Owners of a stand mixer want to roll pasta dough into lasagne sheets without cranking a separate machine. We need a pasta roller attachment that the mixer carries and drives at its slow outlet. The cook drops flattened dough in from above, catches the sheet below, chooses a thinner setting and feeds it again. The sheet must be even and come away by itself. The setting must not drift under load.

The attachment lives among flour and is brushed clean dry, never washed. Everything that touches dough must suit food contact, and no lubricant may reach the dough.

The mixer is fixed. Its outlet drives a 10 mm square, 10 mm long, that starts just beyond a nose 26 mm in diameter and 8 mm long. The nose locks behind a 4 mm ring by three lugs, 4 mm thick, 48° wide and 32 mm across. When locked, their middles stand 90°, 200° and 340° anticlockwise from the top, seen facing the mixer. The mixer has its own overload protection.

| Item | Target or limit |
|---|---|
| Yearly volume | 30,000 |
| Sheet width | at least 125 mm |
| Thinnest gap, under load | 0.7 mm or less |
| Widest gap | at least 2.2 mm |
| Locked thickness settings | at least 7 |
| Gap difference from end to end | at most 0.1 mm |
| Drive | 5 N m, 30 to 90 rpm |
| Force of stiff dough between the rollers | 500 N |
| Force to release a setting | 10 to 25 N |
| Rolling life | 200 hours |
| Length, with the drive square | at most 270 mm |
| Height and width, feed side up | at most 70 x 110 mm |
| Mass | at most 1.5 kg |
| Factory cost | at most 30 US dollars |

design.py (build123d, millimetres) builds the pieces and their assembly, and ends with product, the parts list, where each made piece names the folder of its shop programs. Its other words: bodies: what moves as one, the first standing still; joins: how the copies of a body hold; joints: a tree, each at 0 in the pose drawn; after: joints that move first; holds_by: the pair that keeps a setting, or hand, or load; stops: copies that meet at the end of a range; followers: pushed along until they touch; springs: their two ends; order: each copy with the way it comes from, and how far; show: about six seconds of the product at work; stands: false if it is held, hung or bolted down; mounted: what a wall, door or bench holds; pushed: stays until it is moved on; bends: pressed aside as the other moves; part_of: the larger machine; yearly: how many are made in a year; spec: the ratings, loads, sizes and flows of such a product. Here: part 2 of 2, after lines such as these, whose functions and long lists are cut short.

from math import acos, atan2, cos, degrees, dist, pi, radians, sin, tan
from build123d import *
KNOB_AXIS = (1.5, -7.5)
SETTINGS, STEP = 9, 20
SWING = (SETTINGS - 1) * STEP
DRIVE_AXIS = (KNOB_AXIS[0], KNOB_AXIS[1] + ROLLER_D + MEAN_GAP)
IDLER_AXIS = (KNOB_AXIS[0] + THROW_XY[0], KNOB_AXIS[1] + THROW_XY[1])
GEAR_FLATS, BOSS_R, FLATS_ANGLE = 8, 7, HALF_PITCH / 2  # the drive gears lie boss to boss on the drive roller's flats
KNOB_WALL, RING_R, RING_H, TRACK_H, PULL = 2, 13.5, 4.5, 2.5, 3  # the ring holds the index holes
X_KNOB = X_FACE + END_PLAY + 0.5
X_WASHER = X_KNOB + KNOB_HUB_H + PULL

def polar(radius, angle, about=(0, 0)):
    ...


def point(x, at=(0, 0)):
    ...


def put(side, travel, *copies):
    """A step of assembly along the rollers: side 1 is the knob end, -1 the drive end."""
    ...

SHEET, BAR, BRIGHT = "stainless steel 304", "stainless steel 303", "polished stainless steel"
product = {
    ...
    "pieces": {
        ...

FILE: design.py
        "Housing screw": {"bought": "ISO7045 M3x12", "material": SHEET, "finish": "stainless steel"},
        "Clinch nut": {"bought": "CLINCH M3", "finish": "stainless steel"},  # the hardened kind, for stainless sheet
    },
    "bodies": {  # each gear turns with its roller by its flats, which have up to 2 degrees of play each way
        "frame": ["Drive plate-1"],
        "drive roller": ["Drive roller-1", "Drive gear-1", "Drive gear-2", "Coupling-1", "Cross pin-1"],
        "eccentric": ["Eccentric shaft-1", "Washer-1", "Knob nut-1", "Knob spring-1"],
        "adjustable roller": ["Roller tube-1", "Roller bush-1", "Roller bush-2", "Shield-1", "Gear-1"],
        "knob": ["Knob-1", "Knob cap-1"],
    },
    "joins": [
        *[[f"Roller bush-{k}", "Roller tube-1", "press"] for k in (1, 2)],
        *[[f"Clinch nut-{k}", "Drive plate-1", "press"] for k in (1, 2, 3)],
        *[[cover, "Drive plate-1", "stake"] for cover in ("Upper cover-1", "Lower cover-1")],  # by the clinched tabs
        ["Cross pin-1", "Coupling-1", "press"],
        ["Cross pin-1", "Drive roller-1", "press"],
        ["Drive bush-1", "Drive plate-1", "press"],
        ["Bush-1", "Drive plate-1", "press"],
        ["Bush-2", "Brace-1", "press"],
        ["Bush-3", "Brace-1", "press"],
        ["Index pin-1", "Brace-1", "stake"],
        ["Pointer-1", "Brace-1", "stake"],
        *[[f"Pillar-{k}", f"Tie rod-{k}", "glue"] for k in (1, 2)],  # screwed in with removable thread locker
        ["Knob cap-1", "Knob-1", "press"],
    ],
    "joints": [
        {"name": "drive", "type": "hinge", "on": "frame", "moves": "drive roller", "at": point(0, DRIVE_AXIS), "axis": [1, 0, 0]},
        {"name": "gap", "type": "hinge", "on": "frame", "moves": "eccentric", "at": point(0, KNOB_AXIS), "axis": [-1, 0, 0],
         "range": [0, SWING], "after": {"pull": PULL}, "holds_by": ["Index pin-1", "Knob-1"]},
        {"name": "follow", "type": "hinge", "on": "eccentric", "moves": "adjustable roller", "at": point(0, IDLER_AXIS), "axis": [1, 0, 0]},
        {"name": "pull", "type": "slide", "on": "eccentric", "moves": "knob", "at": point(X_KNOB, KNOB_AXIS), "axis": [1, 0, 0], "range": [0, PULL]},
    ],
    "stops": [
        *[{"joint": "gap", "at": end, "between": ["Knob-1", "Index pin-1"]} for end in (0, SWING)],
        {"joint": "pull", "at": 0, "between": ["Knob-1", "Eccentric shaft-1"]},
        {"joint": "pull", "at": PULL, "between": ["Knob-1", "Washer-1"]},
    ],
    "followers": [{"joint": "follow", "between": ["Gear-1", "Drive gear-1", "Drive gear-2"], "pushed": True}],  # a 1:1 pair of spur gears whose centres part with the gap
    "bends": [["Scraper-2", "Roller tube-1"]],  # both blades are sprung on their rollers; this one follows the gap
    "springs": [{"copy": "Knob spring-1", "from": ["knob", point(X_KNOB + KNOB_WALL, KNOB_AXIS)], "to": ["eccentric", point(X_WASHER, KNOB_AXIS)]}],
    "order": [
        {"group": "adjustable roller", "steps": [{"put": ["Roller tube-1"]}, put(1, 20, "Roller bush-1"), put(-1, 30, "Roller bush-2"), put(1, 160, "Eccentric shaft-1")]},
        {"group": "brace", "steps": [{"put": ["Brace-1"]}, put(-1, 10, "Bush-2", "Bush-3"), put(1, 10, "Index pin-1", "Pointer-1")]},
        {"put": ["Drive plate-1"]},
        put(1, 10, "Drive bush-1", "Bush-1", "Clinch nut-1", "Clinch nut-2", "Clinch nut-3"),
        put(1, 15, "Tie rod-1", "Tie rod-2"),
        put(-1, 15, "Frame nut-1", "Frame nut-2"),
        put(1, 10, "Liner-1"),
        put(1, 10, "Upper cover-1", "Lower cover-1"),
        put(1, 190, "Drive roller-1"),
        put(1, 160, "@adjustable roller"),
        put(1, 40, "Shield-1"),
        put(1, 160, "Scraper-1", "Scraper-2"),
        put(1, 40, "Knob plate-1"),  # the drive roller's journal guides it down onto the tabs, while a fixture holds the scrapers sprung
        put(1, 15, "Pillar-1", "Pillar-2"),
        put(1, 15, "Drive gear-1"),
        put(1, 45, "Gear-1"),
        put(1, 15, "Drive gear-2"),
        put(1, 30, "@brace"),
        put(1, 40, "End cover-1"),
        put(1, 10, "Cover screw-1", "Cover screw-2"),
        put(1, 25, "Knob-1"),
        put(1, 20, "Knob spring-1"),
        put(1, 12, "Washer-1"),
        put(1, 12, "Knob nut-1"),
        put(1, 10, "Knob cap-1"),
        put(-1, 20, "Coupling-1"),
        {"put": ["Cross pin-1"], "from": [0, *polar(1, FLATS_ANGLE)], "travel": 20},
        put(-1, 70, "Housing-1"),
        put(-1, 15, "Housing screw-1", "Housing screw-2", "Housing screw-3"),
    ],
    "show": [
        {"move": {"drive": 360}, "seconds": 1.5, "steady": True},
        {"move": {"pull": PULL}, "seconds": 0.5},
        {"move": {"gap": 7 * STEP}, "seconds": 1.5},
        {"move": {"pull": 0}, "seconds": 0.5},
        {"move": {"drive": 1080}, "seconds": 2.5, "steady": True},
    ],
    "stands": False,
    "mounted": ["Housing-1"],
    "part_of": "stand mixer",
    "spec": {
        "loads": [{"joint": "drive", "newton_metres": 5}, {"on": "Drive roller-1", "newtons": 500, "way": [0, 0, 1]}, {"on": "Roller tube-1", "newtons": 500, "way": [0, 0, -1]}],
    },
}
